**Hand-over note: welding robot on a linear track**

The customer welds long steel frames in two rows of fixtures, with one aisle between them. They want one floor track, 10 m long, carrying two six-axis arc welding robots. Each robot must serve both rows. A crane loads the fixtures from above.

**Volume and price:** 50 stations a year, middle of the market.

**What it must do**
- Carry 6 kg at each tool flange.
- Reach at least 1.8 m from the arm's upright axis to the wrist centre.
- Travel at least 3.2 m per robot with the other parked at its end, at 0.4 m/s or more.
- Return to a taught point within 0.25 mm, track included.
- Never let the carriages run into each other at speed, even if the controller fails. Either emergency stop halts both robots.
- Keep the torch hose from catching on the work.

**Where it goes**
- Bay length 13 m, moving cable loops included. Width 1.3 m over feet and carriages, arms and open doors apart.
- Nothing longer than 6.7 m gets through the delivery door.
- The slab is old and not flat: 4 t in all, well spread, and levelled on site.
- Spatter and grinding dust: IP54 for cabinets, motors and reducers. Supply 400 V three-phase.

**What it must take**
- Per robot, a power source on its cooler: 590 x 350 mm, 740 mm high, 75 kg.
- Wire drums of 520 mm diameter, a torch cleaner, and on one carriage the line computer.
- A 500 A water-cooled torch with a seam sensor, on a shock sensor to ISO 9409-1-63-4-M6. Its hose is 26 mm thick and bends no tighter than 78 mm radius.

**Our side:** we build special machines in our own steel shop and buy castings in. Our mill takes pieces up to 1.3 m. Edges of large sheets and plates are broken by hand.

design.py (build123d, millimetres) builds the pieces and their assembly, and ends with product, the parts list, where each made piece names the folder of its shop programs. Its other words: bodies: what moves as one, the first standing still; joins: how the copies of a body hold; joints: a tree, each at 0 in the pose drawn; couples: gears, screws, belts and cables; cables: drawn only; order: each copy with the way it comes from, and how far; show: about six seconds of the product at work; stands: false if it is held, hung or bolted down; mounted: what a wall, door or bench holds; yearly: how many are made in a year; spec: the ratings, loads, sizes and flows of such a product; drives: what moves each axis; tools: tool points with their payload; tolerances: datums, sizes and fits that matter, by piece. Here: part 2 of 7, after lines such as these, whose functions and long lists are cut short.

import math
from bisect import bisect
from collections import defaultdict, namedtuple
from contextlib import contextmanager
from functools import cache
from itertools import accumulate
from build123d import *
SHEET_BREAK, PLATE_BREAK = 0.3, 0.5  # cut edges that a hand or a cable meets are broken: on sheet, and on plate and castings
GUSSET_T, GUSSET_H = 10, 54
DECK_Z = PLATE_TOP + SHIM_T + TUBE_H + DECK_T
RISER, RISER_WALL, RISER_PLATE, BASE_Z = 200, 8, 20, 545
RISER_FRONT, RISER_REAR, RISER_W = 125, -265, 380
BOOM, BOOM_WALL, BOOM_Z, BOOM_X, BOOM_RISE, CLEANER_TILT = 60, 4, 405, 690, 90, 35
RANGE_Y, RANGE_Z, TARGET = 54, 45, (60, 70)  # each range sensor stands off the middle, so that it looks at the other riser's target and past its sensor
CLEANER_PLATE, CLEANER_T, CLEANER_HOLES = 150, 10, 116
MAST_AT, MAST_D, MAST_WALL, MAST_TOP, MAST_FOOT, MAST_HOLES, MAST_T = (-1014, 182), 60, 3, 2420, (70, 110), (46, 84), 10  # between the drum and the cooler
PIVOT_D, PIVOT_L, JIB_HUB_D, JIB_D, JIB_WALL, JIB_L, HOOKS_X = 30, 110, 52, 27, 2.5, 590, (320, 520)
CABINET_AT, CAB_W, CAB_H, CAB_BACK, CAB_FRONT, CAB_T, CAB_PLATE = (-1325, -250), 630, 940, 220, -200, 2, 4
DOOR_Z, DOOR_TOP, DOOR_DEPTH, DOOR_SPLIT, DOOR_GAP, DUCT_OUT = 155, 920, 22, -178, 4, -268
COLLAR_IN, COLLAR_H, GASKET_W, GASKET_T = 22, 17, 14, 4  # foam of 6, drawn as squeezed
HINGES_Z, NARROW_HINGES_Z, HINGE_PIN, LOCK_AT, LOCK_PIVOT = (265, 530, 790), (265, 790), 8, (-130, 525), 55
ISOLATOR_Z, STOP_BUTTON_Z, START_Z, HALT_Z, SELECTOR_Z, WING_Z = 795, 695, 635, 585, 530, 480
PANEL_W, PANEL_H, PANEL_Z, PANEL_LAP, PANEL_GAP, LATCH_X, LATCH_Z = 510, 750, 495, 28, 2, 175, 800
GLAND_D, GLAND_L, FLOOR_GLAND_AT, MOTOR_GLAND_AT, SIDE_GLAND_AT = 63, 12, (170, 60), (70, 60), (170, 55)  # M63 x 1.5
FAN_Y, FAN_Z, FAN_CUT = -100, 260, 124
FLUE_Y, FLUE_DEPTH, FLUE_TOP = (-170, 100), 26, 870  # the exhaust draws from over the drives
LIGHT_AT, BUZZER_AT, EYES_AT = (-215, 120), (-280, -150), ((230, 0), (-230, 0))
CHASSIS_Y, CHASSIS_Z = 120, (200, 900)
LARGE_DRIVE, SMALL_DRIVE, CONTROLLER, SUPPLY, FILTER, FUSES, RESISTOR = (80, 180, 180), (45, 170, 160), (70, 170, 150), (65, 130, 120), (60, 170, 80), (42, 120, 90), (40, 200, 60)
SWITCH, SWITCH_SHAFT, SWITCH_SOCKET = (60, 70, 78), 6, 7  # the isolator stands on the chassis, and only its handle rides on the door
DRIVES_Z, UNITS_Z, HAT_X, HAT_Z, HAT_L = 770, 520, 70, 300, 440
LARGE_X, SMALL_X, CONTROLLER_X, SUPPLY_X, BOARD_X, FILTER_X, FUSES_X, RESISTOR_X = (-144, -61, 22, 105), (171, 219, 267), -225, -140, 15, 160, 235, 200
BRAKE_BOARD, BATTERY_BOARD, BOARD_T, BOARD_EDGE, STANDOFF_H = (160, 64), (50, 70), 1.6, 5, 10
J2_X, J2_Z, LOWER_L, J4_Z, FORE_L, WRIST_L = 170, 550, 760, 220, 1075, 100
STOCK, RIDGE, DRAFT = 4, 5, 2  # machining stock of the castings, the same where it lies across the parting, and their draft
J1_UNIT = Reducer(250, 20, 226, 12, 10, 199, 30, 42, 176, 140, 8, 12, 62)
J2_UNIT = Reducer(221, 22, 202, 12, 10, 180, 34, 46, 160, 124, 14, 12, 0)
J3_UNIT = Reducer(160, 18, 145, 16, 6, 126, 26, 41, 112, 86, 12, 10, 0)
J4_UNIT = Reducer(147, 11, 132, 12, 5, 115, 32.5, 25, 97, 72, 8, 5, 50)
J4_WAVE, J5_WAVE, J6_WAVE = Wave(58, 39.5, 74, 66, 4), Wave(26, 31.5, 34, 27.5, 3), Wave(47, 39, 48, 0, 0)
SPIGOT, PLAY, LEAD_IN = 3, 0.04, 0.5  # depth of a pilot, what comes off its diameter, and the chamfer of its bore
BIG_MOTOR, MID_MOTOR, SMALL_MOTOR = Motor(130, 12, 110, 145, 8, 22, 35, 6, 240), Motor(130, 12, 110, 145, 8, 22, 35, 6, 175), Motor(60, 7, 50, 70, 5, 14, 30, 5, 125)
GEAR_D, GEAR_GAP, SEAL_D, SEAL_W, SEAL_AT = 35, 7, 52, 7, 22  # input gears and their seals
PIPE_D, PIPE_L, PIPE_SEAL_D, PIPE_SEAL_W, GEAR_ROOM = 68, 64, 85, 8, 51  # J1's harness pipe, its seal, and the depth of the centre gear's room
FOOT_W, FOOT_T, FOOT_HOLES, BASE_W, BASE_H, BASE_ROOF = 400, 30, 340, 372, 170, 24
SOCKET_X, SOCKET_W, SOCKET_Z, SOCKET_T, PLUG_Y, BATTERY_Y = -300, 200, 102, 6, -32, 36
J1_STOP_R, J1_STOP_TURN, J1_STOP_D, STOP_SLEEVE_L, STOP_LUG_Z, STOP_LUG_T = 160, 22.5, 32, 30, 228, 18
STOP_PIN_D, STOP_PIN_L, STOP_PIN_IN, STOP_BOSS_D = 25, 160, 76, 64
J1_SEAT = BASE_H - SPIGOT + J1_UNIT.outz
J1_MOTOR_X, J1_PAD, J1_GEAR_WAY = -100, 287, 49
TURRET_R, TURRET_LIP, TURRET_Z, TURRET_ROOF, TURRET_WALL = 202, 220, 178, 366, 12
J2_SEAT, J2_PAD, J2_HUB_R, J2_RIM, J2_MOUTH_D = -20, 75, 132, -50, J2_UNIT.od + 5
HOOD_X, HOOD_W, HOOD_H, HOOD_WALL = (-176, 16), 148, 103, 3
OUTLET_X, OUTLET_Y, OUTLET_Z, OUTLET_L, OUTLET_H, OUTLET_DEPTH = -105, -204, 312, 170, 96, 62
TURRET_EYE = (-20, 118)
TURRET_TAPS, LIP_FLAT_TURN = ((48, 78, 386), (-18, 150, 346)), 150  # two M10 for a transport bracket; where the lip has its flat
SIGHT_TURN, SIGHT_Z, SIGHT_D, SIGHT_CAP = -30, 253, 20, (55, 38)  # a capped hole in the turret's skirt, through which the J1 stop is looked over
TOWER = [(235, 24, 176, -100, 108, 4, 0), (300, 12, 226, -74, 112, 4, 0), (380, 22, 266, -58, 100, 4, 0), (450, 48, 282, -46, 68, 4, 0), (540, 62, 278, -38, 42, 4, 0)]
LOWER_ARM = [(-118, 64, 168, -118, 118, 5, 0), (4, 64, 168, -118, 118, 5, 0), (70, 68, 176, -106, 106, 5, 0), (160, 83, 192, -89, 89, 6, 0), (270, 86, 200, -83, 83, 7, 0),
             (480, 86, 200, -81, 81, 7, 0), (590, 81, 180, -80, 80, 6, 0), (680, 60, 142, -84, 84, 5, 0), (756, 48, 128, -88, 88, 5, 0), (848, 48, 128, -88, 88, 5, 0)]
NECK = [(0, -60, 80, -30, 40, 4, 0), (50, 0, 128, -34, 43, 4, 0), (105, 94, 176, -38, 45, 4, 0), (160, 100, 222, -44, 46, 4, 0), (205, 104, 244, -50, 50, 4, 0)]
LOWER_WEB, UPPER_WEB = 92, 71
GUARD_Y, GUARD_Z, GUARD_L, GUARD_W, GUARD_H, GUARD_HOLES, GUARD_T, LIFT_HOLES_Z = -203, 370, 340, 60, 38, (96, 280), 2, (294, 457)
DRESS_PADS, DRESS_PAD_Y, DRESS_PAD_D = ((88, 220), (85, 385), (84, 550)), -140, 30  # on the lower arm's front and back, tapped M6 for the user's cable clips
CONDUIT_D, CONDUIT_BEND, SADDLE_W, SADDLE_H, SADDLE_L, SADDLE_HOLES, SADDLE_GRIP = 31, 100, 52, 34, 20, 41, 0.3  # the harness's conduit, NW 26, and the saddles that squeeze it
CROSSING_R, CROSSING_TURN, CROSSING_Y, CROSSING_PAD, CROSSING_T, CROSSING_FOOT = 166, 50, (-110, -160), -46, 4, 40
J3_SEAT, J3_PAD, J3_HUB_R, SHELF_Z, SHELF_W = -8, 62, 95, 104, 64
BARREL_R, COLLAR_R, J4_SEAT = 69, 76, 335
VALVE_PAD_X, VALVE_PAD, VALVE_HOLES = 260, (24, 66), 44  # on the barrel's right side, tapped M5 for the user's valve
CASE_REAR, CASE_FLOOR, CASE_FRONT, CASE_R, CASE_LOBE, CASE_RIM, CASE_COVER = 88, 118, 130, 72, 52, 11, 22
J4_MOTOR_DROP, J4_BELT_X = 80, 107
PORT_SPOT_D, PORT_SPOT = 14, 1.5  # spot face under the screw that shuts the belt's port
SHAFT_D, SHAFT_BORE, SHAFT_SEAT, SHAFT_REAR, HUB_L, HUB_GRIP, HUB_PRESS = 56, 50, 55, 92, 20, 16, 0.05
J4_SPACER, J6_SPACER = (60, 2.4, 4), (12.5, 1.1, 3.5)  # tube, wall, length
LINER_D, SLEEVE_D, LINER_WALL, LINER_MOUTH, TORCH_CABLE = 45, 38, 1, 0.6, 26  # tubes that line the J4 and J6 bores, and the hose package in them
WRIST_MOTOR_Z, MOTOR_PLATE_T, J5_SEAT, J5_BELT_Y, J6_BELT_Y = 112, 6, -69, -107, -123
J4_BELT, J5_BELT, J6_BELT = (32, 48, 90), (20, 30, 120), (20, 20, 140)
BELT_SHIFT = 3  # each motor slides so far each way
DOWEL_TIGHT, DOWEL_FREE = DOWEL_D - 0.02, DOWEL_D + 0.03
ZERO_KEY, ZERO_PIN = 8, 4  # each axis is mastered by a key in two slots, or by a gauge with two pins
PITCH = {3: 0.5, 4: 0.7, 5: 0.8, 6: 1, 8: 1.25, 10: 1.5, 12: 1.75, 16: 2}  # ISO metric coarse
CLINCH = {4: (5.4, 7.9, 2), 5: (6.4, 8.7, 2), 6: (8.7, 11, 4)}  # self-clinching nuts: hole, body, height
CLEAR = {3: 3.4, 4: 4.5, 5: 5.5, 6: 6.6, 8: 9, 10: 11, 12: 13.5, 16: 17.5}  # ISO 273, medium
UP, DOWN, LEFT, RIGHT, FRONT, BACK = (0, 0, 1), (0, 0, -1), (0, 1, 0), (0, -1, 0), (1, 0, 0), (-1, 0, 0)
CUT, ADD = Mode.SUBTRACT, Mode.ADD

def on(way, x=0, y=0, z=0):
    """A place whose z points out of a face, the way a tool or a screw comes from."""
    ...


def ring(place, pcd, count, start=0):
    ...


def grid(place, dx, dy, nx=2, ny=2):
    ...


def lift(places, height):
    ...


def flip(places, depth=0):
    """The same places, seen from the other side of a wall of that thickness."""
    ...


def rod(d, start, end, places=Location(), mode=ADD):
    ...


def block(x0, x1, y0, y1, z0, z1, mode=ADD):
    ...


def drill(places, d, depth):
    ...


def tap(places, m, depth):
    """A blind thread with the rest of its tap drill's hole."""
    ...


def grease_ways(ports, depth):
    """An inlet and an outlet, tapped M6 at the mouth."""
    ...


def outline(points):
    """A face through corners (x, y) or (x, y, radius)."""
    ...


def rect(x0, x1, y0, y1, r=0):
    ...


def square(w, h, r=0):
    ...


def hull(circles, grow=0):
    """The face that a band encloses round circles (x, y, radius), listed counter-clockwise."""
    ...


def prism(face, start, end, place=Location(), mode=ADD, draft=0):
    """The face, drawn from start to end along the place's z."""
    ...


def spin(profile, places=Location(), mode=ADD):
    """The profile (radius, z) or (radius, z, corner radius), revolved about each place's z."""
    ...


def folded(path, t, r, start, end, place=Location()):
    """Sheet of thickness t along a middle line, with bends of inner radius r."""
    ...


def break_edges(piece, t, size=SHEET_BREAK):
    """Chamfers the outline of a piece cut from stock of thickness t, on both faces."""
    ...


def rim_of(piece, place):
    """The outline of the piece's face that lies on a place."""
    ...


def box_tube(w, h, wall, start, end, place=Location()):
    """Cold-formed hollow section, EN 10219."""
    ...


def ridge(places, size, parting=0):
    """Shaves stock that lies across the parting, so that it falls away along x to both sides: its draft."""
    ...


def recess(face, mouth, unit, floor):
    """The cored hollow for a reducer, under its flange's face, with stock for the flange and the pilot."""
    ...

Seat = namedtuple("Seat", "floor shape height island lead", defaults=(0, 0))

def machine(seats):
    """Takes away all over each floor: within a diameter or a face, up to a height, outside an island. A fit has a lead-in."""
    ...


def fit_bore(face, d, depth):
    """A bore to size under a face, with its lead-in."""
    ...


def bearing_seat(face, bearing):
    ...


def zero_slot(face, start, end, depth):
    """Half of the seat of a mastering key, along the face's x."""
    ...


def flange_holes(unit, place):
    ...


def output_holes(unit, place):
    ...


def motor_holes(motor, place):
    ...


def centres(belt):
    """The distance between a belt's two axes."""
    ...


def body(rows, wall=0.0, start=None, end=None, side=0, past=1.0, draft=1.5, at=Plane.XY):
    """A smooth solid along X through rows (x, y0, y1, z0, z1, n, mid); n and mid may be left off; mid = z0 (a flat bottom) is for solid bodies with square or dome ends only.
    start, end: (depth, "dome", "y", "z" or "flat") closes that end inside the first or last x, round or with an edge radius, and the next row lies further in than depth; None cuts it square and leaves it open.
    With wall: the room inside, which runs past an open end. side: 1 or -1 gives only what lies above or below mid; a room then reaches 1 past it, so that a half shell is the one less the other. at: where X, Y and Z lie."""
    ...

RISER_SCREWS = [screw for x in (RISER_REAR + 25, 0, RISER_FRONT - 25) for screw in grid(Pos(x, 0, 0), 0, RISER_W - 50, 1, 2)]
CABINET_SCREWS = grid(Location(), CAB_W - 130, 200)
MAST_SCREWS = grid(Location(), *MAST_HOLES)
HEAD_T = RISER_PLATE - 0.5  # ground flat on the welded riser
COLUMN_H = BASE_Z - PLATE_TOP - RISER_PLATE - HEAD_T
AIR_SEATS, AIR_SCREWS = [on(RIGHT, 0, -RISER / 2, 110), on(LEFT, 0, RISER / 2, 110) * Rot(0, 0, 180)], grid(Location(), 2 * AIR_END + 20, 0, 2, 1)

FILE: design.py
RANGE_SEAT, RANGE_SCREWS = on(FRONT, RISER / 2, RANGE_Y, RANGE_Z) * Rot(0, 0, 90), grid(Location(), 66, 0, 2, 1)
TARGET_SEAT = on(FRONT, RISER / 2, -RANGE_Y, RANGE_Z)
BASE_PINS = [Pos(side * FOOT_HOLES / 2, side * 110) for side in (1, -1)]  # set the arm square to the track
WING, RIB = (FOOT_W / 2 - RISER / 2 - 10, 100), (-RISER_REAR - RISER / 2 - 10, 170)


@cache
def make_riser_foot():
    with BuildPart() as foot:
        prism(rect(RISER_REAR, RISER_FRONT, -RISER_W / 2, RISER_W / 2, 16), 0, RISER_PLATE)
        break_edges(foot, RISER_PLATE, PLATE_BREAK)
        rod(CLEAR[12], 0, RISER_PLATE, RISER_SCREWS, CUT)
        rod(60, 0, RISER_PLATE, mode=CUT)  # vents the column
    return foot.part


@cache
def make_riser_column():
    with BuildPart() as column:
        box_tube(RISER, RISER, RISER_WALL, 0, COLUMN_H)
        drill([side * p for side in AIR_SEATS for p in AIR_SCREWS] + [RANGE_SEAT * p for p in RANGE_SCREWS], 5, RISER_WALL)
    return column.part


@cache
def make_riser_head():
    with BuildPart() as head:
        prism(square(FOOT_W, FOOT_W, 28), -HEAD_T, 0)
        break_edges(head, HEAD_T, PLATE_BREAK)
        drill(grid(Location(), FOOT_HOLES, FOOT_HOLES), 16, HEAD_T)
        drill(BASE_PINS, DOWEL_TIGHT, HEAD_T)
        drill([Location()], 120, HEAD_T)
        drill(RISER_SCREWS[2:], 20, HEAD_T)  # a driver's way to the foot's screws
    return head.part


def gusset(width, height):
    with BuildPart() as plate:
        prism(outline([(0, 0), (width, 0), (width, 10), (10, height), (0, height)]), -GUSSET_T / 2, GUSSET_T / 2)
    return plate.part


@cache
def make_riser_wing():
    return gusset(*WING)


@cache
def make_riser_rib():
    return gusset(*RIB)


BOOM_L, BOOM_MITRE = BOOM_X - RISER / 2, (90 - CLEANER_TILT) / 2


@cache
def make_cleaner_boom():
    with BuildPart() as boom:
        box_tube(BOOM, BOOM, BOOM_WALL, 0, BOOM_L + BOOM, on(FRONT))
        with Locations(Pos(BOOM_L, 0, 0) * Rot(0, -BOOM_MITRE, 0)):
            Box(3 * BOOM, 2 * BOOM, 3 * BOOM, align=(Align.MIN, Align.CENTER, Align.CENTER), mode=CUT)
    return boom.part


@cache
def make_cleaner_post():
    with BuildPart() as post:
        box_tube(BOOM, BOOM, BOOM_WALL, -BOOM, BOOM_RISE, on(FRONT))
        with Locations(Rot(0, BOOM_MITRE, 0)):
            Box(3 * BOOM, 2 * BOOM, 3 * BOOM, align=(Align.MAX, Align.CENTER, Align.CENTER), mode=CUT)
    return post.part


CLEANER_SCREWS = grid(Location(), CLEANER_HOLES, CLEANER_HOLES)


@cache
def make_cleaner_plate():
    with BuildPart() as plate:
        prism(square(CLEANER_PLATE, CLEANER_PLATE, 8), -CLEANER_T, 0)
        drill(CLEANER_SCREWS, 8, CLEANER_T)
    return plate.part


# ---------------------------------------------------------------- hose mast
MAST_L = MAST_TOP - DECK_Z - 2 * MAST_T
PIVOT_COLLAR, JIB_HUB_L = 34, 76
HOOK_WIRE, HOOK_R, HOOK_DROP, HOOK_FLAT, HOOK_TOP, HOOK_THREAD = 6, 10, 32, 14, JIB_D + 9, 45
HOOK_LEGS = grid(Location(), 2 * HOOK_R + HOOK_FLAT, 0, 2, 1)


@cache
def make_mast_flange():
    with BuildPart() as flange:
        prism(square(*MAST_FOOT, 10), 0, MAST_T)
        rod(CLEAR[8], 0, MAST_T, MAST_SCREWS, CUT)
        rod(13.5, 0, MAST_T, mode=CUT)
    return flange.part


@cache
def make_mast():
    with BuildPart() as mast:
        rod(MAST_D, 0, MAST_L)
        rod(MAST_D - 2 * MAST_WALL, 0, MAST_L, mode=CUT)
    return mast.part


@cache
def make_jib_pivot():
    r, collar = PIVOT_D / 2 - 0.05, JIB_HUB_D / 2
    with BuildPart() as pivot:
        spin([(0, 0), (collar - 1, 0), (collar, 1), (collar, PIVOT_COLLAR), (r, PIVOT_COLLAR), (r, PIVOT_L - 2), (r - 1, PIVOT_L - 1), (0, PIVOT_L - 1)])
        tap([on(UP, z=PIVOT_L - 1)], 8, 16)
    return pivot.part


@cache
def make_jib_hub():
    r = JIB_HUB_D / 2
    with BuildPart() as hub:  # a cap over the pivot, clamped by the screw in its top
        spin([(PIVOT_D / 2 + 0.5, 0), (r, 0), (r, JIB_HUB_L + 7), (r - 1, JIB_HUB_L + 8), (CLEAR[8] / 2, JIB_HUB_L + 8), (CLEAR[8] / 2, JIB_HUB_L), (PIVOT_D / 2, JIB_HUB_L), (PIVOT_D / 2, 0.5)])
    return hub.part


@cache
def make_jib():
    with BuildPart() as jib:
        rod(JIB_D, 0, JIB_L, on(FRONT))
        rod(JIB_D - 2 * JIB_WALL, 0, JIB_L, on(FRONT), CUT)
        rod(CLEAR[HOOK_WIRE], -JIB_D, JIB_D, [Pos(at, 0, 0) * leg for at in HOOKS_X for leg in HOOK_LEGS], CUT)
    return jib.part


@cache
def make_jib_hook():
    """A closed loop, bolted through the jib."""
    x = HOOK_R + HOOK_FLAT / 2
    with BuildPart() as hook:
        with BuildLine(Plane.XZ) as path:
            FilletPolyline((-x, HOOK_TOP), (-x, -HOOK_DROP), (x, -HOOK_DROP), (x, HOOK_TOP), radius=HOOK_R)
        with BuildSketch(Plane.XY.offset(HOOK_TOP)):
            with Locations((-x, 0)):
                Circle(HOOK_WIRE / 2)
        sweep(path=path.line)
    return hook.part


# ---------------------------------------------------------------- cabinet
DOOR_FACE = CAB_FRONT - 1 - DOOR_DEPTH
Leaf = namedtuple("Leaf", "left right side hinges")  # a door's edges, and the side wall that it hangs on
MAIN_DOOR, CONTROL_DOOR = Leaf(DOOR_SPLIT + DOOR_GAP / 2, CAB_W / 2, 1, HINGES_Z), Leaf(-CAB_W / 2, DOOR_SPLIT - DOOR_GAP / 2, -1, NARROW_HINGES_Z)
LEAVES = (MAIN_DOOR, CONTROL_DOOR)
PANEL = on(LEFT, 0, CAB_BACK, PANEL_Z)
PANEL_SCREWS = grid(Pos(0, 120, 0), PANEL_W - 18, 480)
LATCHES = grid(Pos(0, PANEL_Z - LATCH_Z, 0), 2 * LATCH_X, 0, 2, 1)
DOOR_LEAF_SCREWS, WALL_LEAF_SCREWS = (grid(Pos(x, 0, 0), 0, 32, 1, 2) for x in (-12, 16))
FAN, EXHAUST = (on(way, way[0] * CAB_W / 2, FAN_Y, FAN_Z) for way in (FRONT, BACK))
FLOOR_GLAND, MOTOR_GLAND, SIDE_GLAND = on(DOWN, *FLOOR_GLAND_AT), on(DOWN, *MOTOR_GLAND_AT), on(BACK, -CAB_W / 2, *SIDE_GLAND_AT)  # to the carriage, to the motors, and from the drag chain
LIGHT_SCREWS = grid(Pos(*LIGHT_AT, 0), 40, 0, 2, 1)


def hinges(leaf):
    """On the side wall, with x toward the back."""
    return [on((leaf.side, 0, 0), leaf.side * CAB_W / 2, CAB_FRONT, z) for z in leaf.hinges]


def doorway(leaf):
    """The middle of a door on the cabinet's front, and the width and height of the collar under it."""
    return on(RIGHT, (leaf.left + leaf.right) / 2, CAB_FRONT, (DOOR_Z + DOOR_TOP) / 2), leaf.right - leaf.left - 2 * COLLAR_IN, DOOR_TOP - DOOR_Z - 2 * COLLAR_IN


@cache
def make_cabinet_shell():
    x, front, back = (CAB_W - CAB_T) / 2, CAB_FRONT + CAB_T, CAB_BACK - CAB_T / 2
    with BuildPart() as shell:
        folded([(-x, front), (-x, back), (x, back), (x, front)], CAB_T, CAB_T, CAB_PLATE, CAB_H - CAB_PLATE)
        prism(square(PANEL_W - 2 * PANEL_LAP, PANEL_H - 2 * PANEL_LAP, 6), -CAB_T, 0, PANEL, CUT)
        for vent in (FAN, EXHAUST):
            prism(square(FAN_CUT, FAN_CUT, 2), -CAB_T, 0, vent, CUT)
        drill([SIDE_GLAND], GLAND_D + 0.5, CAB_T)
        drill([PANEL * p for p in PANEL_SCREWS] + [hinge * p for leaf in LEAVES for hinge in hinges(leaf) for p in WALL_LEAF_SCREWS], CLINCH[4][0], CAB_T)
    return shell.part


@cache
def make_cabinet_front():
    with BuildPart() as front:
        block(-CAB_W / 2, CAB_W / 2, CAB_FRONT, CAB_FRONT + CAB_T, CAB_PLATE, CAB_H - CAB_PLATE)
        break_edges(front, CAB_T)
        for middle, w, h in map(doorway, LEAVES):
            prism(square(w - 2 * CAB_T, h - 2 * CAB_T, CAB_T), -CAB_T, 0, middle, CUT)
    return front.part


def collar(leaf):
    """Half of the rim that stands round a doorway and presses into the door's gasket."""
    x, y = ((size - CAB_T) / 2 for size in doorway(leaf)[1:])
    with BuildPart() as half:
        folded([(-x - CAB_T / 2, y), (x, y), (x, CAB_T / 2 - y)], CAB_T, CAB_T, 0, COLLAR_H)
    return half.part


@cache
def make_door_collar():
    return collar(MAIN_DOOR)


@cache
def make_control_door_collar():
    return collar(CONTROL_DOOR)


@cache
def make_cabinet_floor():
    with BuildPart() as floor:
        prism(rect(-CAB_W / 2, CAB_W / 2, CAB_FRONT, CAB_BACK, CAB_T), 0, CAB_PLATE)
        rod(CLEAR[6], 0, CAB_PLATE, CABINET_SCREWS, CUT)
        rod(GLAND_D + 0.5, -CAB_PLATE, 0, [FLOOR_GLAND, MOTOR_GLAND], CUT)
    return floor.part


@cache
def make_cabinet_roof():
    with BuildPart() as roof:
        prism(rect(-CAB_W / 2, CAB_W / 2, CAB_FRONT, CAB_BACK, CAB_T), -CAB_PLATE, 0)
        chamfer(roof.edges().group_by(Axis.Z)[-1], SHEET_BREAK)  # the lower edge lies in the weld
        drill([Pos(*eye) for eye in EYES_AT], CLEAR[8], CAB_PLATE)
        drill(LIGHT_SCREWS, 4, CAB_PLATE)
        drill([Pos(*LIGHT_AT)], 10.5, CAB_PLATE)
        drill([Pos(*BUZZER_AT)], 22.5, CAB_PLATE)
    return roof.part


@cache
def make_cable_duct():
    t = CAB_T / 2
    with BuildPart() as duct:
        folded([(CAB_FRONT - t, DOOR_Z - 4), (CAB_FRONT - t, DOOR_Z - 34), (DUCT_OUT, 44), (DUCT_OUT, 12)], CAB_T, CAB_T, -CAB_W / 2, CAB_W / 2, on(FRONT))
        break_edges(duct, CAB_T)
    return duct.part


@cache
def make_exhaust_flue():
    wall = CAB_T - CAB_W / 2
    face = wall + FLUE_DEPTH - CAB_T / 2
    with BuildPart() as flue:
        folded([(wall, FLUE_Y[0]), (face, FLUE_Y[0]), (face, FLUE_Y[1]), (wall, FLUE_Y[1])], CAB_T, CAB_T, CAB_PLATE, FLUE_TOP)
    return flue.part


CONTROLS_X = (CONTROL_DOOR.left + CONTROL_DOOR.right) / 2
CONTROLS = {z: on(RIGHT, CONTROLS_X, DOOR_FACE, z) for z in (ISOLATOR_Z, STOP_BUTTON_Z, START_Z, HALT_Z, SELECTOR_Z, WING_Z)}
LOCK = on(RIGHT, LOCK_AT[0], DOOR_FACE, LOCK_AT[1])


def tray(leaf):
    """A door's sheet, with its four edges bent back and the holes of its hinges."""
    t, bend, edge = CAB_T / 2, 2 * CAB_T + 0.5, CAB_FRONT - 1
    face, left, right, low, high = DOOR_FACE + t, leaf.left + t, leaf.right - t, DOOR_Z + t, DOOR_TOP - t
    folded([(left, edge), (left, face), (right, face), (right, edge)], CAB_T, CAB_T, DOOR_Z + bend, DOOR_TOP - bend)
    folded([(edge, low), (face, low), (face, high), (edge, high)], CAB_T, CAB_T, leaf.left + bend, leaf.right - bend, on(FRONT))
    drill([hinge * p for hinge in hinges(leaf) for p in DOOR_LEAF_SCREWS], CLINCH[4][0], CAB_T)


@cache
def make_cabinet_door():
    with BuildPart() as door:
        tray(MAIN_DOOR)
        prism(square(25, 150, 1), -CAB_T, 0, LOCK, CUT)  # cut-out of a swing handle
    return door.part


@cache
def make_control_door():
    with BuildPart() as door:
        tray(CONTROL_DOOR)
        drill(list(CONTROLS.values()), 22.5, CAB_T)  # IEC 60947-5-1
    return door.part


@cache
def make_rear_panel():
    with BuildPart() as panel:
        prism(square(PANEL_W, PANEL_H, 4), 0, CAB_T)
        break_edges(panel, CAB_T)
        rod(CLEAR[4], 0, CAB_T, PANEL_SCREWS, CUT)
        for latch in LATCHES:
            prism(square(76, 22, 1), 0, CAB_T, latch, CUT)
    return panel.part


def on_chassis(x, z):
    return on(RIGHT, x, CHASSIS_Y, z)


def tabs(size):
    return grid(Location(), 0, size[1] + 16, 1, 2)


def board_posts(size):
    return grid(Location(), size[0] - 2 * BOARD_EDGE, size[1] - 2 * BOARD_EDGE)


MODULES = ([(LARGE_DRIVE, on_chassis(x, DRIVES_Z)) for x in LARGE_X] + [(SMALL_DRIVE, on_chassis(x, DRIVES_Z)) for x in SMALL_X]
           + [(size, on_chassis(x, UNITS_Z)) for size, x in ((CONTROLLER, CONTROLLER_X), (SUPPLY, SUPPLY_X), (FILTER, FILTER_X), (FUSES, FUSES_X))])
MODULE_SCREWS = [place * p for size, place in MODULES for p in tabs(size)]
HAT, BOARD, TRACK_BATTERY = on_chassis(HAT_X, HAT_Z), on_chassis(BOARD_X, UNITS_Z), on_chassis(BOARD_X, UNITS_Z + 88)
RESISTOR_SEAT = on(LEFT, RESISTOR_X, CHASSIS_Y + CAB_PLATE, UNITS_Z)  # behind the chassis, which keeps its heat off the drives
RESISTOR_SCREWS = [RESISTOR_SEAT * p for p in tabs(RESISTOR)]
SWITCH_SEAT = on_chassis(CONTROLS_X, ISOLATOR_Z)
SWITCH_SCREWS = [SWITCH_SEAT * p for p in tabs(SWITCH)]
HAT_SCREWS = grid(Location(), HAT_L - 24, 0, 2, 1)


@cache
def make_cabinet_chassis():
    x, y = CAB_W / 2 - CAB_T - CAB_PLATE / 2, CHASSIS_Y + CAB_PLATE / 2
    with BuildPart() as chassis:
        folded([(-x, y + 30), (-x, y), (x, y), (x, y + 30)], CAB_PLATE, CAB_PLATE, *CHASSIS_Z)
        drill(MODULE_SCREWS + RESISTOR_SCREWS + SWITCH_SCREWS + [HAT * p for p in HAT_SCREWS], 4, CAB_PLATE)
        drill([BOARD * p for p in board_posts(BRAKE_BOARD)] + [TRACK_BATTERY * p for p in board_posts(BATTERY_BOARD)], 3, CAB_PLATE)
    return chassis.part


CELL_Y = 13


def bare_board(size, holes=()):
    with BuildPart() as board:
        prism(square(*size), 0, BOARD_T)
        rod(3.2, 0, BOARD_T, [*board_posts(size), *holes], CUT)
    return board.part


@cache
def make_brake_board():
    return bare_board(BRAKE_BOARD)


@cache
def make_battery_board():
    return bare_board(BATTERY_BOARD, grid(Pos(0, CELL_Y), 17, 0, 2, 1))  # with the holes of a 2/3 A cell's holder


# ---------------------------------------------------------------- arm: base
# Each casting is its skin less its room, the core; its seats are milled, and its holes drilled.
ALONG_Z = Plane((0, 0, 0), x_dir=UP, z_dir=LEFT)  # lofts that rise along z and are drawn along y
SIDE_VIEW = on(RIGHT)  # sketches in x and z
END_VIEW = on(FRONT)  # sketches in y and z
FOOT_BOLTS = grid(on(UP, z=FOOT_T - STOCK), FOOT_HOLES, FOOT_HOLES)
J1_OUTPUT = output_holes(J1_UNIT, on(DOWN, z=BASE_H - BASE_ROOF))
J1_STOP = Rot(0, 0, J1_STOP_TURN) * on(UP, J1_STOP_R, 0, BASE_H)  # in a corner of the base, where its wall is thickest
SOCKET = on(BACK, SOCKET_X, 0, SOCKET_Z)
SOCKET_SCREWS = grid(SOCKET, 168, 116)
BASE_CLAMPS = ring(on(UP, z=BASE_H), 250, 4, 45)  # for the fixture's screws
PIN_DEPTH, PIN_SLOT = 15, flip(BASE_PINS)[1] * Rot(0, 0, -BASE_PINS[0].position.get_angle(Vector(FRONT)))  # the second dowel has a slot, which points at the first
BASE_SEATS = {
    "underside": Seat(on(DOWN), square(FOOT_W + 20, FOOT_W + 20), STOCK + 1),
    "face under the carrier's screws": Seat(on(DOWN, z=BASE_H - BASE_ROOF), 176, 2 * STOCK),
    "stop's pad": Seat(J1_STOP, J1_STOP_D + 12, STOCK + 1),
    "stop pin's seat": fit_bore(J1_STOP, STOP_PIN_D - 0.03, STOP_PIN_IN),
    "carrier's pilot": fit_bore(on(UP, z=BASE_H), J1_UNIT.outd, SPIGOT),
    "way of the harness": Seat(on(UP, z=BASE_H - BASE_ROOF - 1), J1_UNIT.bore + 2, BASE_ROOF),
    "bolt's spot face": Seat(FOOT_BOLTS, 34, 2 * STOCK),
    "dowel's slot": Seat(PIN_SLOT * Pos(0, 0, -PIN_DEPTH), hull([(-2, 0, DOWEL_FREE / 2), (2, 0, DOWEL_FREE / 2)]), PIN_DEPTH),
    "socket face": Seat(SOCKET, square(SOCKET_W + 20, 170), 3 * STOCK),
    "J1 zero slot": zero_slot(on(UP, z=BASE_H), -250, -200, 4),
}


@cache
def base_skin():
    with BuildPart() as skin:
        foot = square(FOOT_W, FOOT_W, 28)
        prism(foot, FOOT_T, -STOCK, draft=DRAFT)
        facets = [(BASE_W / 2 / math.cos(math.pi / 8) * math.cos(a), BASE_W / 2 / math.cos(math.pi / 8) * math.sin(a), 60) for a in ((k + 0.5) * math.pi / 4 for k in range(8))]
        prism(outline(facets), FOOT_T, BASE_H, draft=DRAFT)
        prism(rect(SOCKET_X - RIDGE, -120, -SOCKET_W / 2, SOCKET_W / 2, 10), FOOT_T, BASE_H, draft=1.2)
        spin([(0, -2), (J1_STOP_D / 2 + 3, -2), (J1_STOP_D / 2 + 2, STOCK), (0, STOCK)], J1_STOP)
    return skin.part


@cache
def base_room():
    roof = BASE_H - BASE_ROOF - STOCK
    with BuildPart() as room:
        spin([(0, -STOCK - 2), (172, -STOCK - 2), (166, roof, 20), (0, roof)])
        spin([(0, -STOP_PIN_IN - 12), (STOP_BOSS_D / 2 - 5, -STOP_PIN_IN - 12, 8), (STOP_BOSS_D / 2, 0), (0, 0)], J1_STOP, CUT)  # boss round the stop pin
        prism(square(144, 88, 12), -170, 3 * STOCK, SOCKET * Pos(0, 4, 0))
    return room.part


@cache
def make_base():
    with BuildPart() as base:
        add(base_skin())
        add(base_room(), mode=CUT)
        machine(BASE_SEATS)
        drill(FOOT_BOLTS, CLEAR[16], FOOT_T)
        drill(flip(BASE_PINS[:1]), DOWEL_FREE, PIN_DEPTH)
        drill(J1_OUTPUT, CLEAR[J1_UNIT.om], BASE_ROOF)
        drill(BASE_CLAMPS, CLEAR[8], BASE_ROOF + STOCK)
        tap(SOCKET_SCREWS, 5, 11)
    return base.part


PLUG = Pos(-PLUG_Y, 4, 0)
PLUG_HOLES, PLUG_CUT = (32, 103), (35, 82)  # heavy-duty socket, size 16 B
PLUG_SCREWS = grid(PLUG, *PLUG_HOLES)
BATTERY_POSTS = grid(Pos(-BATTERY_Y, 0, 0), BATTERY_BOARD[0] - 2 * BOARD_EDGE, BATTERY_BOARD[1] - 2 * BOARD_EDGE)


@cache
def make_socket_plate():
    with BuildPart() as plate:
        prism(square(184, 132, 6), 0, SOCKET_T)
        prism(square(*PLUG_CUT, 2), 0, SOCKET_T, PLUG, CUT)
        rod(CLEAR[5], 0, SOCKET_T, [SOCKET.inverse() * p for p in SOCKET_SCREWS], CUT)
        rod(4, 0, SOCKET_T, PLUG_SCREWS, CUT)
        rod(3, 0, SOCKET_T, BATTERY_POSTS, CUT)
    return plate.part


# ---------------------------------------------------------------- arm: turret
J1_FLANGE, J1_MOTOR = on(DOWN, z=J1_SEAT), on(UP, J1_MOTOR_X, 0, J1_PAD)
J2_FLANGE, J2_MOTOR = on(RIGHT, J2_X, J2_SEAT, J2_Z), on(LEFT, J2_X, J2_PAD, J2_Z)
HOOD_SCREWS = grid(on(UP, -78, 0, TURRET_ROOF), 100, HOOD_W + 22)
OUTLET = on(RIGHT, OUTLET_X, OUTLET_Y, OUTLET_Z)
OUTLET_SCREWS = grid(OUTLET, OUTLET_L - 22, OUTLET_H - 22)
EYE_SEAT = on(UP, *TURRET_EYE, TURRET_ROOF)
BRACKET_TAPS = [on(LEFT, *at) for at in TURRET_TAPS]
SIGHT = Rot(0, 0, SIGHT_TURN) * on(FRONT, TURRET_R + 2, 0, SIGHT_Z)
J1_PORTS = grid(on(UP, -14, 0, J1_PAD + STOCK), 0, 116, 1, 2)  # under the hood
J2_PORTS = ring(on(LEFT, J2_X, 56, J2_Z), 168, 4)[::3]


def motor_seats(place, floor):
    """A large motor's pad and pilot, the seat of its seal, and the way of its gear into the reducer."""
    return {"motor pad": Seat(place, square(160, 160), STOCK + 1), "motor's pilot": fit_bore(place, BIG_MOTOR.pilot, GEAR_GAP),
            "seal's seat": fit_bore(place * Pos(0, 0, -GEAR_GAP), SEAL_D, SEAL_AT - GEAR_GAP), "way of the input gear": Seat(place * Pos(0, 0, -floor - 1), GEAR_D + 7, floor + 1 - SEAL_AT)}


SKIRT, ROOF, J2_MOUTH = on(DOWN, z=TURRET_Z) * Rot(0, 0, 90), on(UP, z=TURRET_ROOF), on(RIGHT, J2_X, J2_RIM, J2_Z)
ROOF_STEP = HOOD_X[1] + 2  # where the milled roof ends, behind the tower
TURRET_RIMS = {"skirt": SKIRT, "outlet pad": OUTLET, "motor pad": J2_MOTOR}  # milled faces whose edge is broken all round

TURRET_CLAMPS = [on(UP, x, side * y, TURRET_Z + 124) for x, y in ((0, 170), (100, 140)) for side in (1, -1)]  # for the fixture's screws
TURRET_SEATS = {
    "skirt": Seat(SKIRT, 2 * TURRET_LIP + 8, RIDGE + 2, 2 * (TURRET_R - TURRET_WALL) - 6),
    "J1 flange face": Seat(J1_FLANGE, J1_UNIT.od + 12, STOCK + 1),
    "J1 reducer's pilot": fit_bore(J1_FLANGE, J1_UNIT.body, J1_UNIT.depth + 3),
    "room of the centre gear": Seat(J1_FLANGE * Pos(0, 0, -GEAR_ROOM), 172, 20),
    "pipe seal's seat": fit_bore(J1_FLANGE * Pos(0, 0, -GEAR_ROOM), PIPE_SEAL_D, PIPE_SEAL_W + 1),
    "J1 zero slot": zero_slot(on(DOWN, z=TURRET_Z), -226, -200, 4),
    "flat of the lip": Seat(on(DOWN, z=222) * Rot(0, 0, -LIP_FLAT_TURN), rect(TURRET_LIP - 4, TURRET_LIP + 20, -60, 60, 10.5), 52),
    "roof": Seat(ROOF, rect(-220, ROOF_STEP, -170, 170, 10.5), RIDGE + 1),
    "J1 motor pad": Seat(J1_MOTOR, square(134, 134, 10.5), STOCK + 1),
    "J1 motor's pilot": fit_bore(J1_MOTOR, MID_MOTOR.pilot, GEAR_GAP),
    "J1 seal's seat": fit_bore(J1_MOTOR * Pos(0, 0, -GEAR_GAP), SEAL_D, SEAL_AT - GEAR_GAP),
    "way of the J1 gear": Seat(J1_MOTOR * Pos(0, 0, -J1_GEAR_WAY), GEAR_D + 9, J1_GEAR_WAY - SEAL_AT),
    "outlet pad": Seat(OUTLET, square(OUTLET_L + 16, OUTLET_H + 16, 12), STOCK + 1),
    "spot face on the tower": Seat(BRACKET_TAPS[0], 22, 26),
    "J2 flange face": Seat(J2_FLANGE, J2_MOUTH_D, 40),
    "J2 reducer's pilot": fit_bore(J2_FLANGE, J2_UNIT.body, J2_UNIT.depth + 2),
    "J2 zero slot": zero_slot(J2_MOUTH, 108, 138, 4),
    **motor_seats(J2_MOTOR, J2_PAD - J2_SEAT - J2_UNIT.depth - 2),
}


@cache
def turret_skin():
    with BuildPart() as skin:
        rear = outline([(-TURRET_R + 6, -150, 30), (44, -150, 30), (48, 0), (44, 150, 30), (-120, 150, 90), (-TURRET_R + 5, 70, 90), (-TURRET_R + 3, 0)])
        prism(rear, 256, TURRET_ROOF + RIDGE + 1)  # the raised rear, round the J1 motor
        ridge(ROOF * Rot(0, 0, 90), 460)
        spin([(0, TURRET_Z - RIDGE - 1), (TURRET_LIP - 4, TURRET_Z - RIDGE - 1), (TURRET_LIP + 2, 204, 12), (TURRET_R + 2, 220, 10), (TURRET_R - 2, 298, 18), (0, 308)])
        ridge(SKIRT, 460)
        prism(square(OUTLET_L + 8, OUTLET_H + 8, 14), OUTLET_Y + 100, STOCK, OUTLET, draft=1)
        add(body(TOWER, at=ALONG_Z))
        spin([(0, J2_RIM), (J2_HUB_R - 2, J2_RIM, 5), (J2_HUB_R, 0), (J2_HUB_R - 3, 55, 22), (0, 57)], on(LEFT, J2_X, 0, J2_Z))
        prism(square(142, 142, 14), -30, STOCK, J2_MOTOR, draft=DRAFT)
    return skin.part


@cache
def turret_room():
    inside, floor = TURRET_R - TURRET_WALL - 1, J1_PAD + STOCK
    with BuildPart() as room:
        spin([(0, TURRET_Z - RIDGE - 2), (inside + 2, TURRET_Z - RIDGE - 2), (inside, 278, 12), (140, 278, 12), (136, J1_SEAT - STOCK, 4), (0, J1_SEAT - STOCK)])
        rod(176, 262, floor, Pos(J1_MOTOR_X, 0, 0), CUT)  # boss round the motor's gear
        prism(rect(-TURRET_R, -130, -STOP_LUG_T / 2, STOP_LUG_T / 2), STOP_LUG_Z, floor, Rot(0, 0, J1_STOP_TURN), CUT)  # the lug that meets the J1 stop
        rod(J1_UNIT.body - 2 * STOCK, TURRET_Z, J1_SEAT + J1_UNIT.depth - 1)
        rod(164, TURRET_Z, J1_SEAT + 47)
        rod(J1_UNIT.bore + 14, TURRET_Z, floor + 1)
        prism(outline([(-184, -136, 18), (32, -136, 18), (32, 100, 10), (-40, 100, 8), (-40, 136, 8), (-116, 136, 60), (-184, 64, 60)]), floor, TURRET_ROOF - TURRET_WALL)
        prism(rect(HOOD_X[0] + 4, HOOD_X[1] - 3, -HOOD_W / 2 + 4, HOOD_W / 2 - 4, 12), floor, TURRET_ROOF + RIDGE + 2)
        prism(square(OUTLET_L - 50, OUTLET_H - 54, 12), -80, STOCK + 2, OUTLET)
        recess(J2_FLANGE, 34, J2_UNIT, 56)
        add(body([(270, 70, 184, -50, 74, 3, 0), (300, 56, 206, -54, 84, 3, 0), (345, 40, 234, -50, 90, 3.5, 0), (420, 52, 258, -36, 66, 3.5, 0)], end=(12, "flat"), at=ALONG_Z))
    return room.part


@cache
def make_turret():
    with BuildPart() as turret:
        add(turret_skin())
        add(turret_room(), mode=CUT)
        machine(TURRET_SEATS)
        roof = rim_of(turret, ROOF).edges().filter_by_position(Axis.X, -TURRET_R, ROOF_STEP - 1)
        chamfer([*roof, *(edge for place in TURRET_RIMS.values() for edge in rim_of(turret, place).edges())], PLATE_BREAK)
        spin([(J2_MOUTH_D / 2 - 1, -PLATE_BREAK - 1), (J2_MOUTH_D / 2 + PLATE_BREAK + 1, 1), (J2_MOUTH_D / 2 - 1, 1)], J2_MOUTH, CUT)
        tap(flange_holes(J1_UNIT, J1_FLANGE), J1_UNIT.m, 17)
        tap(motor_holes(MID_MOTOR, J1_MOTOR), MID_MOTOR.m, 15)
        tap(flange_holes(J2_UNIT, J2_FLANGE), J2_UNIT.m, 20)
        tap(motor_holes(BIG_MOTOR, J2_MOTOR), BIG_MOTOR.m, 15)
        drill(HOOD_SCREWS, 5, TURRET_WALL + 1)
        tap(OUTLET_SCREWS, 5, 11)
        tap([EYE_SEAT], 12, 22)
        tap(BRACKET_TAPS, 10, 15)
        grease_ways(J1_PORTS, 32)
        grease_ways(J2_PORTS, 41)
        drill(TURRET_CLAMPS, CLEAR[8], 26)
        drill([SIGHT], SIGHT_D, TURRET_WALL + 6)
    return turret.part


HOOD_HOLE, HOOD_HOLE_D = on(LEFT, -16, HOOD_W / 2, 72), 26


@cache
def make_hood():
    with BuildPart() as hood:
        prism(rect(*HOOD_X, -HOOD_W / 2, HOOD_W / 2, 14), 0, HOOD_H)
        fillet(hood.edges().group_by(Axis.Z)[-1], 7)
        prism(rect(HOOD_X[0] - 4, HOOD_X[1] - 8, -HOOD_W / 2 - 19, HOOD_W / 2 + 19, 24), 0, 5)
        prism(rect(HOOD_X[0] + HOOD_WALL, HOOD_X[1] - HOOD_WALL, HOOD_WALL - HOOD_W / 2, HOOD_W / 2 - HOOD_WALL, 11), 0, HOOD_H - HOOD_WALL - 1, mode=CUT)
        drill(lift(HOOD_SCREWS, 5 - TURRET_ROOF), CLEAR[5], 5)
        rod(HOOD_HOLE_D, -HOOD_WALL - 1, 1, HOOD_HOLE, CUT)  # for the J2 motor's lead
    return hood.part


OUTLET_HOLE, OUTLET_HOLE_D, FITTING_H = on(FRONT, OUTLET_L / 2, 0, OUTLET_DEPTH / 2), 32, 24


@cache
def make_harness_outlet():
    screws = [OUTLET.inverse() * p for p in OUTLET_SCREWS]
    with BuildPart() as outlet:
        prism(square(OUTLET_L, OUTLET_H, 11), 0, OUTLET_DEPTH)
        fillet(outlet.edges().group_by(Axis.Z)[-1], 4)
        prism(square(OUTLET_L - 2 * HOOD_WALL, OUTLET_H - 2 * HOOD_WALL, 8), 0, OUTLET_DEPTH - HOOD_WALL, mode=CUT)
        rod(18, 0, OUTLET_DEPTH - 1, screws)
        rod(CLEAR[5], 0, 8, screws, CUT)
        rod(11, 7, OUTLET_DEPTH, screws, CUT)
        rod(OUTLET_HOLE_D, -HOOD_WALL - 1, 1, OUTLET_HOLE, CUT)
    return outlet.part


# ---------------------------------------------------------------- arm: lower arm, from J2 up
LOWER_VIEW = Plane((0, 0, 0), x_dir=UP, z_dir=FRONT)
J2_FACE, J3_FACE = on(LEFT, y=J2_SEAT - J2_UNIT.outz), on(LEFT, 0, J3_SEAT - J3_UNIT.outz, LOWER_L)
J2_WEB, J3_WEB = on(RIGHT, y=-LOWER_WEB), on(RIGHT, 0, -UPPER_WEB, LOWER_L)
GUARD = on(RIGHT, 0, GUARD_Y, GUARD_Z)
GUARD_SCREWS, GUARD_PADS = grid(GUARD, *GUARD_HOLES), grid(GUARD, 0, GUARD_HOLES[1], 1, 2)
LIFT_HOLES = [on(LEFT, 0, -84, z) for z in LIFT_HOLES_Z]
DRESS_SEATS = [on(way, way[0] * x, DRESS_PAD_Y, z) for way in (FRONT, BACK) for x, z in DRESS_PADS]
J2_ISLAND, J3_ISLAND = J2_UNIT.opcd - 28, J3_UNIT.opcd - 28  # left as cast
LOWER_ARM_CLAMPS = ring(J2_WEB, 60, 4) + ring(J3_WEB, 36, 4)  # for the fixture's screws; sealed set screws then shut them, as the webs are the reducers' lids
LOWER_ARM_SEATS = {
    "J2 boss": Seat(J2_FACE * Pos(0, 0, SPIGOT), 196, RIDGE + 1, J2_ISLAND),
    "J3 boss": Seat(J3_FACE * Pos(0, 0, SPIGOT), 146, RIDGE + 1, J3_ISLAND),
    "J2 carrier's pilot": Seat(J2_FACE, J2_UNIT.outd, SPIGOT, J2_ISLAND, LEAD_IN),
    "J3 carrier's pilot": Seat(J3_FACE, J3_UNIT.outd, SPIGOT, J3_ISLAND, LEAD_IN),
    "J2 zero slot": zero_slot(J2_FACE * Pos(0, 0, SPIGOT), 88, 126, 9),
    "J3 zero slot": zero_slot(J3_FACE * Pos(0, 0, SPIGOT), 64, 96, 9),
    "lifting boss": Seat(LIFT_HOLES, 44, RIDGE + 1),
    "face under the J2 screws": Seat(J2_WEB, J2_UNIT.opcd + 26, STOCK + 1, J2_ISLAND),
    "face under the J3 screws": Seat(J3_WEB, J3_UNIT.opcd + 23, STOCK + 1, J3_ISLAND),
    "guard's pad": Seat(GUARD_PADS, square(136, 44), RIDGE + 1),
}


@cache
def lower_arm_skin():
    with BuildPart() as skin:
        add(body(LOWER_ARM, start=(118, "y"), end=(88, "y"), at=LOWER_VIEW))
        for d, face in ((188, J2_FACE * Pos(0, 0, SPIGOT)), (138, J3_FACE * Pos(0, 0, SPIGOT)), *((36, hole) for hole in LIFT_HOLES)):
            rod(d, -16, RIDGE + 1, face)
            ridge(face, d + 2)
        for pad in GUARD_PADS:
            prism(hull([(-GUARD_HOLES[0] / 2, 0, 11), (0, -2, 11), (GUARD_HOLES[0] / 2, 0, 11), (0, 2, 11)]), -24, RIDGE + 1, pad)
        ridge(GUARD_PADS, 122)
        spin([(0, -9), (DRESS_PAD_D / 2 + 2, -9), (DRESS_PAD_D / 2, 0), (0, 0)], DRESS_SEATS)
    return skin.part


@cache
def lower_arm_room():
    with BuildPart() as room:
        add(body([(30, 99, 150, -94, 94, 8, 0), (100, 92, 165, -85, 85, 7, 0), (170, 97, 178, -74, 74, 5, 0), (270, 99, 186, -70, 70, 6, 0), (480, 99, 186, -68, 68, 6, 0),
                  (590, 95, 165, -66, 66, 5, 0), (670, 78, 128, -68, 68, 6, 0), (735, 75, 112, -70, 70, 7, 0)], at=LOWER_VIEW))
        spin([(0, STOCK), (74, STOCK, 3), (101, -8, 10), (101, 58, 12), (78, 64), (79, 90), (0, 90)], J2_WEB)
        spin([(0, STOCK), (54, STOCK, 3), (72, -4, 8), (72, 40, 8), (57, 45), (58, 76), (0, 76)], J3_WEB)
    return room.part


@cache
def make_lower_arm():
    with BuildPart() as arm:
        add(lower_arm_skin())
        add(lower_arm_room(), mode=CUT)
        machine(LOWER_ARM_SEATS)
        drill(output_holes(J2_UNIT, J2_WEB), CLEAR[J2_UNIT.om], 30)
        drill(output_holes(J3_UNIT, J3_WEB), CLEAR[J3_UNIT.om], 26)
        rod(10 - PITCH[10], -40, STOCK, LOWER_ARM_CLAMPS, CUT)
        rod(10, STOCK - 12, STOCK + 1, LOWER_ARM_CLAMPS, CUT)
        tap(GUARD_SCREWS, 5, 9)
        tap(DRESS_SEATS, 6, 7)
        drill(LIFT_HOLES, 16, 18)
    return arm.part


SADDLE_SCREWS = grid(Location(), SADDLE_HOLES, 0, 2, 1)  # a saddle stands on z = 0, with the conduit along y
SADDLE_AXIS = CONDUIT_D / 2 - SADDLE_GRIP
GUARD_SADDLES = grid(on(DOWN, z=GUARD_H - GUARD_T), 0, GUARD_L - SADDLE_L - 4, 1, 2)


@cache
def make_harness_guard():
    w, h, t = GUARD_W / 2, GUARD_H - GUARD_T / 2, GUARD_T / 2
    with BuildPart() as guard:
        folded([(-w - 28, t), (-w, t), (-w, h), (w, h), (w, t), (w + 28, t)], GUARD_T, GUARD_T, -GUARD_L / 2, GUARD_L / 2, SIDE_VIEW)
        break_edges(guard, GUARD_T)
        rod(CLEAR[5], 0, GUARD_T, grid(Location(), *GUARD_HOLES), CUT)
        drill([saddle * p for saddle in GUARD_SADDLES for p in SADDLE_SCREWS], CLEAR[5], GUARD_T)
    return guard.part


# ---------------------------------------------------------------- arm: elbow, from J3
J4_MOTOR_Y = math.sqrt(centres(J4_BELT) ** 2 - J4_MOTOR_DROP ** 2)
J3_FLANGE, J3_MOTOR = on(RIGHT, y=J3_SEAT), on(LEFT, y=J3_PAD)
J4_FLANGE, J4_MOTOR = on(FRONT, J4_SEAT, 0, J4_Z), on(FRONT, CASE_FRONT + MOTOR_PLATE_T, J4_MOTOR_Y, J4_Z - J4_MOTOR_DROP)
MOTOR_PLATE_SCREWS = [Pos(-22, -41, 0), Pos(22, 41, 0)]
J4_ZERO = on(RIGHT, J4_SEAT - 8, -COLLAR_R, J4_Z)
VALVE_SEAT = on(RIGHT, VALVE_PAD_X, -BARREL_R - 3, J4_Z)
J4_PLATE = J4_MOTOR * Rot(180, 0, 0)
J4_PLATE_SCREWS = flip([J4_PLATE * p for p in MOTOR_PLATE_SCREWS], -MOTOR_PLATE_T)
CASE = on(BACK, CASE_REAR, 0, J4_Z)  # seen from behind, its y points down
CASE_LOBES = [(0, 0, CASE_R), (J4_MOTOR_Y, J4_MOTOR_DROP, CASE_LOBE)]
CASE_OUTLINE = [(0, J4_Z, CASE_R), (0, J4_Z - J4_MOTOR_DROP - CASE_LOBE + 9, 12), (J4_MOTOR_Y, J4_Z - J4_MOTOR_DROP, CASE_LOBE)]  # filled out to the parting
CASE_SLANT = math.degrees(math.atan2(J4_MOTOR_DROP, J4_MOTOR_Y))
CASE_SCREWS = [Pos(x, y) * Rot(0, 0, CASE_SLANT + a) * Pos(r - CASE_RIM / 2, 0) for (x, y, r), angles in zip(CASE_LOBES, ((90, 180, 270), (-75, 0, 75))) for a in angles]
BELT_PORT = CASE * Rot(0, 0, CASE_SLANT - math.degrees(math.acos((CASE_R - CASE_LOBE) / centres(J4_BELT)))) * on(FRONT, CASE_R - PORT_SPOT, 62, CASE_REAR - J4_BELT_X)  # for a tension gauge; a screw shuts it
SHELF_SCREWS = grid(on(UP, -5, 0, SHELF_Z), 64, 40)
J3_PORTS = [on(way, way[0] * (J3_HUB_R - 1), 27, way[2] * (J3_HUB_R - 1)) for way in (DOWN, BACK)]
CROSSING = on(RIGHT, y=CROSSING_PAD) * Rot(0, 0, CROSSING_TURN) * Pos(CROSSING_R, -SADDLE_AXIS, 0)  # on the harness bracket's pad: x from J3, y toward the conduit
CROSSING_SCREWS = grid(Pos(0, -CROSSING_FOOT + 14, 0), 30, 0, 2, 1)
CROSSING_SADDLES = [on(LEFT, z=CROSSING_PAD - y) for y in CROSSING_Y]
CROSSING_BOSS = rect(-SADDLE_W / 2, SADDLE_W / 2, -CROSSING_FOOT, -4, 10)
J4_BEARING = (SHAFT_SEAT, 72, 9)  # 6811
CASE_SPLIT, BEARING_FACE = SHELF_W / 2 + 1, CASE * Pos(0, 0, CASE_REAR - CASE_FLOOR)
ELBOW_SEATS = {
    "J3 flange face": Seat(J3_FLANGE, J3_UNIT.od + 4, 34),
    "J3 reducer's pilot": fit_bore(J3_FLANGE, J3_UNIT.body, J3_UNIT.depth + 2),
    "J3 zero slot": zero_slot(on(RIGHT, y=-36), 76, 102, 4),
    "harness bracket's pad": Seat(CROSSING, rect(-SADDLE_W / 2 - 4, SADDLE_W / 2 + 4, -CROSSING_FOOT - 4, 2, 10.5), STOCK + 1),
    "shelf": Seat(on(RIGHT, y=CASE_SPLIT), rect(-90, CASE_REAR, SHELF_Z, SHELF_Z + 26, 10.5), 90),
    "cover's face, right half": Seat(on(RIGHT, y=CASE_SPLIT), rect(CASE_REAR - 26, CASE_REAR, SHELF_Z, J4_Z + CASE_R + 14, 10.5), 108),
    **motor_seats(J3_MOTOR, J3_PAD - J3_SEAT - J3_UNIT.depth - 2),
    "cover's face, left half": Seat(on(LEFT, y=CASE_SPLIT - 0.5), rect(CASE_REAR - 26, CASE_REAR, -J4_Z - CASE_R - 14, -74, 10.5), 117),
    "J4 motor's face": Seat(on(LEFT, CASE_FRONT + 11, J4_MOTOR_Y - 36, J4_Z - J4_MOTOR_DROP), square(22, 122, 10.5), 92),
    "spot face of the belt's port": Seat(BELT_PORT, PORT_SPOT_D, PORT_SPOT + 2),
    "J4 flange face": Seat(J4_FLANGE, 2 * COLLAR_R + 10, RIDGE + 1),
    "J4 reducer's pilot": fit_bore(J4_FLANGE, J4_UNIT.body, J4_UNIT.depth + 2),
    "face round the bearing": Seat(BEARING_FACE, 90, 3),
    "bearing's seat": bearing_seat(BEARING_FACE, J4_BEARING),
    "way of the shaft": Seat(CASE * Pos(0, 0, -58), J4_BEARING[1] - 4, 21),
    "way of the J4 motor": Seat(CASE * Pos(J4_MOTOR_Y, J4_MOTOR_DROP, CASE_REAR - CASE_FRONT - 1), SMALL_MOTOR.pilot + 2 * BELT_SHIFT + 1, CASE_FRONT - CASE_FLOOR + 4),  # wide: it shifts to tighten its belt
}


@cache
def elbow_skin():
    with BuildPart() as skin:
        prism(hull(CASE_OUTLINE), CASE_REAR - RIDGE - 1, CASE_FRONT + RIDGE + 1, END_VIEW)
        ridge([on(BACK, CASE_REAR, 0, J4_Z), on(FRONT, CASE_FRONT, 0, J4_Z)], 320)
        spin([(0, CASE_FRONT), (BARREL_R, CASE_FRONT), (BARREL_R, J4_SEAT - 34, 10), (COLLAR_R, J4_SEAT - 22, 6), (COLLAR_R, J4_SEAT + RIDGE + 1), (0, J4_SEAT + RIDGE + 1)], on(FRONT, z=J4_Z))
        ridge(J4_FLANGE, 160)
        spin([(0, -36), (J3_HUB_R - 2, -36, 4), (J3_HUB_R, 0), (J3_HUB_R - 2, 47, 12), (0, 49)], on(LEFT))
        prism(square(138, 138, 20), 0, J3_PAD + STOCK, on(LEFT), draft=DRAFT)
        add(body(NECK, at=ALONG_Z))
        prism(CROSSING_BOSS, CROSSING_PAD + 20, STOCK, CROSSING, draft=DRAFT)
        prism(square(*VALVE_PAD, 8), -14, 0, VALVE_SEAT, draft=DRAFT)
        for way in (1, -1):  # the shelf for the feeder's bracket
            prism(outline([(-66, 50), (100, 50), (100, SHELF_Z + STOCK), (-52, SHELF_Z + STOCK, 8)]), 0, way * SHELF_W / 2, SIDE_VIEW, draft=DRAFT)
    return skin.part


@cache
def elbow_room():
    with BuildPart() as room:
        spin([(0, 142), (58, 142, 14), (58, J4_SEAT - 50, 8), (J4_UNIT.body / 2 - STOCK, J4_SEAT - 38), (J4_UNIT.body / 2 - STOCK, J4_SEAT + RIDGE + 2), (0, J4_SEAT + RIDGE + 2)], on(FRONT, z=J4_Z))
        rod(SHAFT_D, CASE_REAR, 150, on(FRONT, z=J4_Z))
        recess(J3_FLANGE, 32, J3_UNIT, 42)
        prism(hull(CASE_LOBES, -CASE_RIM), CASE_REAR + 2 - CASE_FLOOR, RIDGE + 2, CASE)
        prism(outline([(46, 90, 4), (97, 42, 8), (116, 56, 20), (162, 105, 60), (208, 160, 20), (215, 190), (146, 190), (130, 170, 10), (128, 128, 10), (104, 112, 10), (98, 92, 6)]), -24, 22, SIDE_VIEW)  # the neck
    return room.part


@cache
def make_elbow_housing():
    with BuildPart() as elbow:
        add(elbow_skin())
        add(elbow_room(), mode=CUT)
        machine(ELBOW_SEATS)
        tap(flange_holes(J3_UNIT, J3_FLANGE), J3_UNIT.m, 14)
        tap(motor_holes(MID_MOTOR, J3_MOTOR), MID_MOTOR.m, 15)
        tap(flange_holes(J4_UNIT, J4_FLANGE), J4_UNIT.m, 11)
        tap(J4_PLATE_SCREWS, 4, 11)
        drill([J4_ZERO], ZERO_PIN, 4)
        tap([CASE * p for p in CASE_SCREWS], 4, 10)
        tap(SHELF_SCREWS, 6, 13)
        tap(grid(VALVE_SEAT, 0, VALVE_HOLES, 1, 2), 5, 9)
        tap([CROSSING * p for p in CROSSING_SCREWS], 6, 13)
        drill([BELT_PORT], 6, CASE_RIM - PORT_SPOT)
        grease_ways(J3_PORTS, J3_HUB_R - 16)
    return elbow.part


@cache
def make_harness_bracket():
    t, reach = CROSSING_T / 2, CROSSING_PAD - CROSSING_Y[-1] + SADDLE_L / 2 + 2
    with BuildPart() as bracket:
        folded([(-CROSSING_FOOT, t), (-t, t), (-t, reach)], CROSSING_T, CROSSING_T, -SADDLE_W / 2, SADDLE_W / 2, END_VIEW)
        rod(CLEAR[6], 0, CROSSING_T, CROSSING_SCREWS, CUT)
        drill([saddle * p for saddle in CROSSING_SADDLES for p in SADDLE_SCREWS], CLEAR[5], CROSSING_T)
    return bracket.part


COVER_SKIN, COVER_EDGE, LINER_BOSS = 5, 4, LINER_D + 12


def dished_cover(lobes, height, rim, screws):
    """A belt cover: a dish with rounded edges and sunk screws in its rim."""
    with BuildPart() as cover:
        prism(hull(lobes), 0, height)
        fillet(cover.edges().group_by(Axis.Z)[-1], COVER_EDGE)
        prism(hull(lobes, -rim), 0, height - COVER_SKIN, mode=CUT)
        rod(CLEAR[4], 0, height, screws, CUT)
        rod(7.5, height - COVER_SKIN, height, screws, CUT)
    return cover.part


@cache
def make_j4_belt_cover():
    with BuildPart() as cover:
        add(dished_cover(CASE_LOBES, CASE_COVER, CASE_RIM, CASE_SCREWS))
        rod(LINER_BOSS, 2, CASE_COVER - 1)
        rod(LINER_D + 0.1, 0, CASE_COVER, mode=CUT)
    return cover.part


LINER_X = (CASE_REAR - CASE_COVER, J4_SEAT + J4_UNIT.outz + 4)
HUB_X = J4_SEAT - J4_WAVE.drop - HUB_L
SHAFT_L, SHAFT_STEP = HUB_X + HUB_GRIP - SHAFT_REAR, CASE_FLOOR + J4_BEARING[2] - SHAFT_REAR


def liner_tube(d, length):
    """Both mouths are countersunk, so that they don't chafe the cables."""
    with BuildPart() as liner:
        rod(d, 0, length)
        rod(d - 2 * LINER_WALL, 0, length, mode=CUT)
        chamfer(liner.edges().filter_by(GeomType.CIRCLE).group_by(SortBy.RADIUS)[0], LINER_MOUTH)
    return liner.part


@cache
def make_j4_liner():
    return liner_tube(LINER_D, LINER_X[1] - LINER_X[0])


def spacer(d, wall, length):
    """Between a bearing's inner ring and the pulley that locates it."""
    with BuildPart() as bush:
        rod(d, 0, length)
        rod(d - 2 * wall, 0, length, mode=CUT)
    return bush.part


@cache
def make_j4_spacer():
    return spacer(*J4_SPACER)


@cache
def make_j6_spacer():
    return spacer(*J6_SPACER)


@cache
def make_j4_shaft():
    seat, press = SHAFT_SEAT / 2, (SHAFT_SEAT + HUB_PRESS) / 2
    with BuildPart() as shaft:
        spin([(SHAFT_BORE / 2, 0), (seat - 0.5, 0), (seat, 0.5), (seat, SHAFT_STEP), (SHAFT_D / 2, SHAFT_STEP), (SHAFT_D / 2, SHAFT_L - HUB_GRIP - 1),
              (press, SHAFT_L - HUB_GRIP - 1), (press, SHAFT_L - 1), (press - 0.4, SHAFT_L), (SHAFT_BORE / 2, SHAFT_L)])
    return shaft.part


def wave_holes(wave, place):
    return ring(place, wave.pcd, 3, 30)
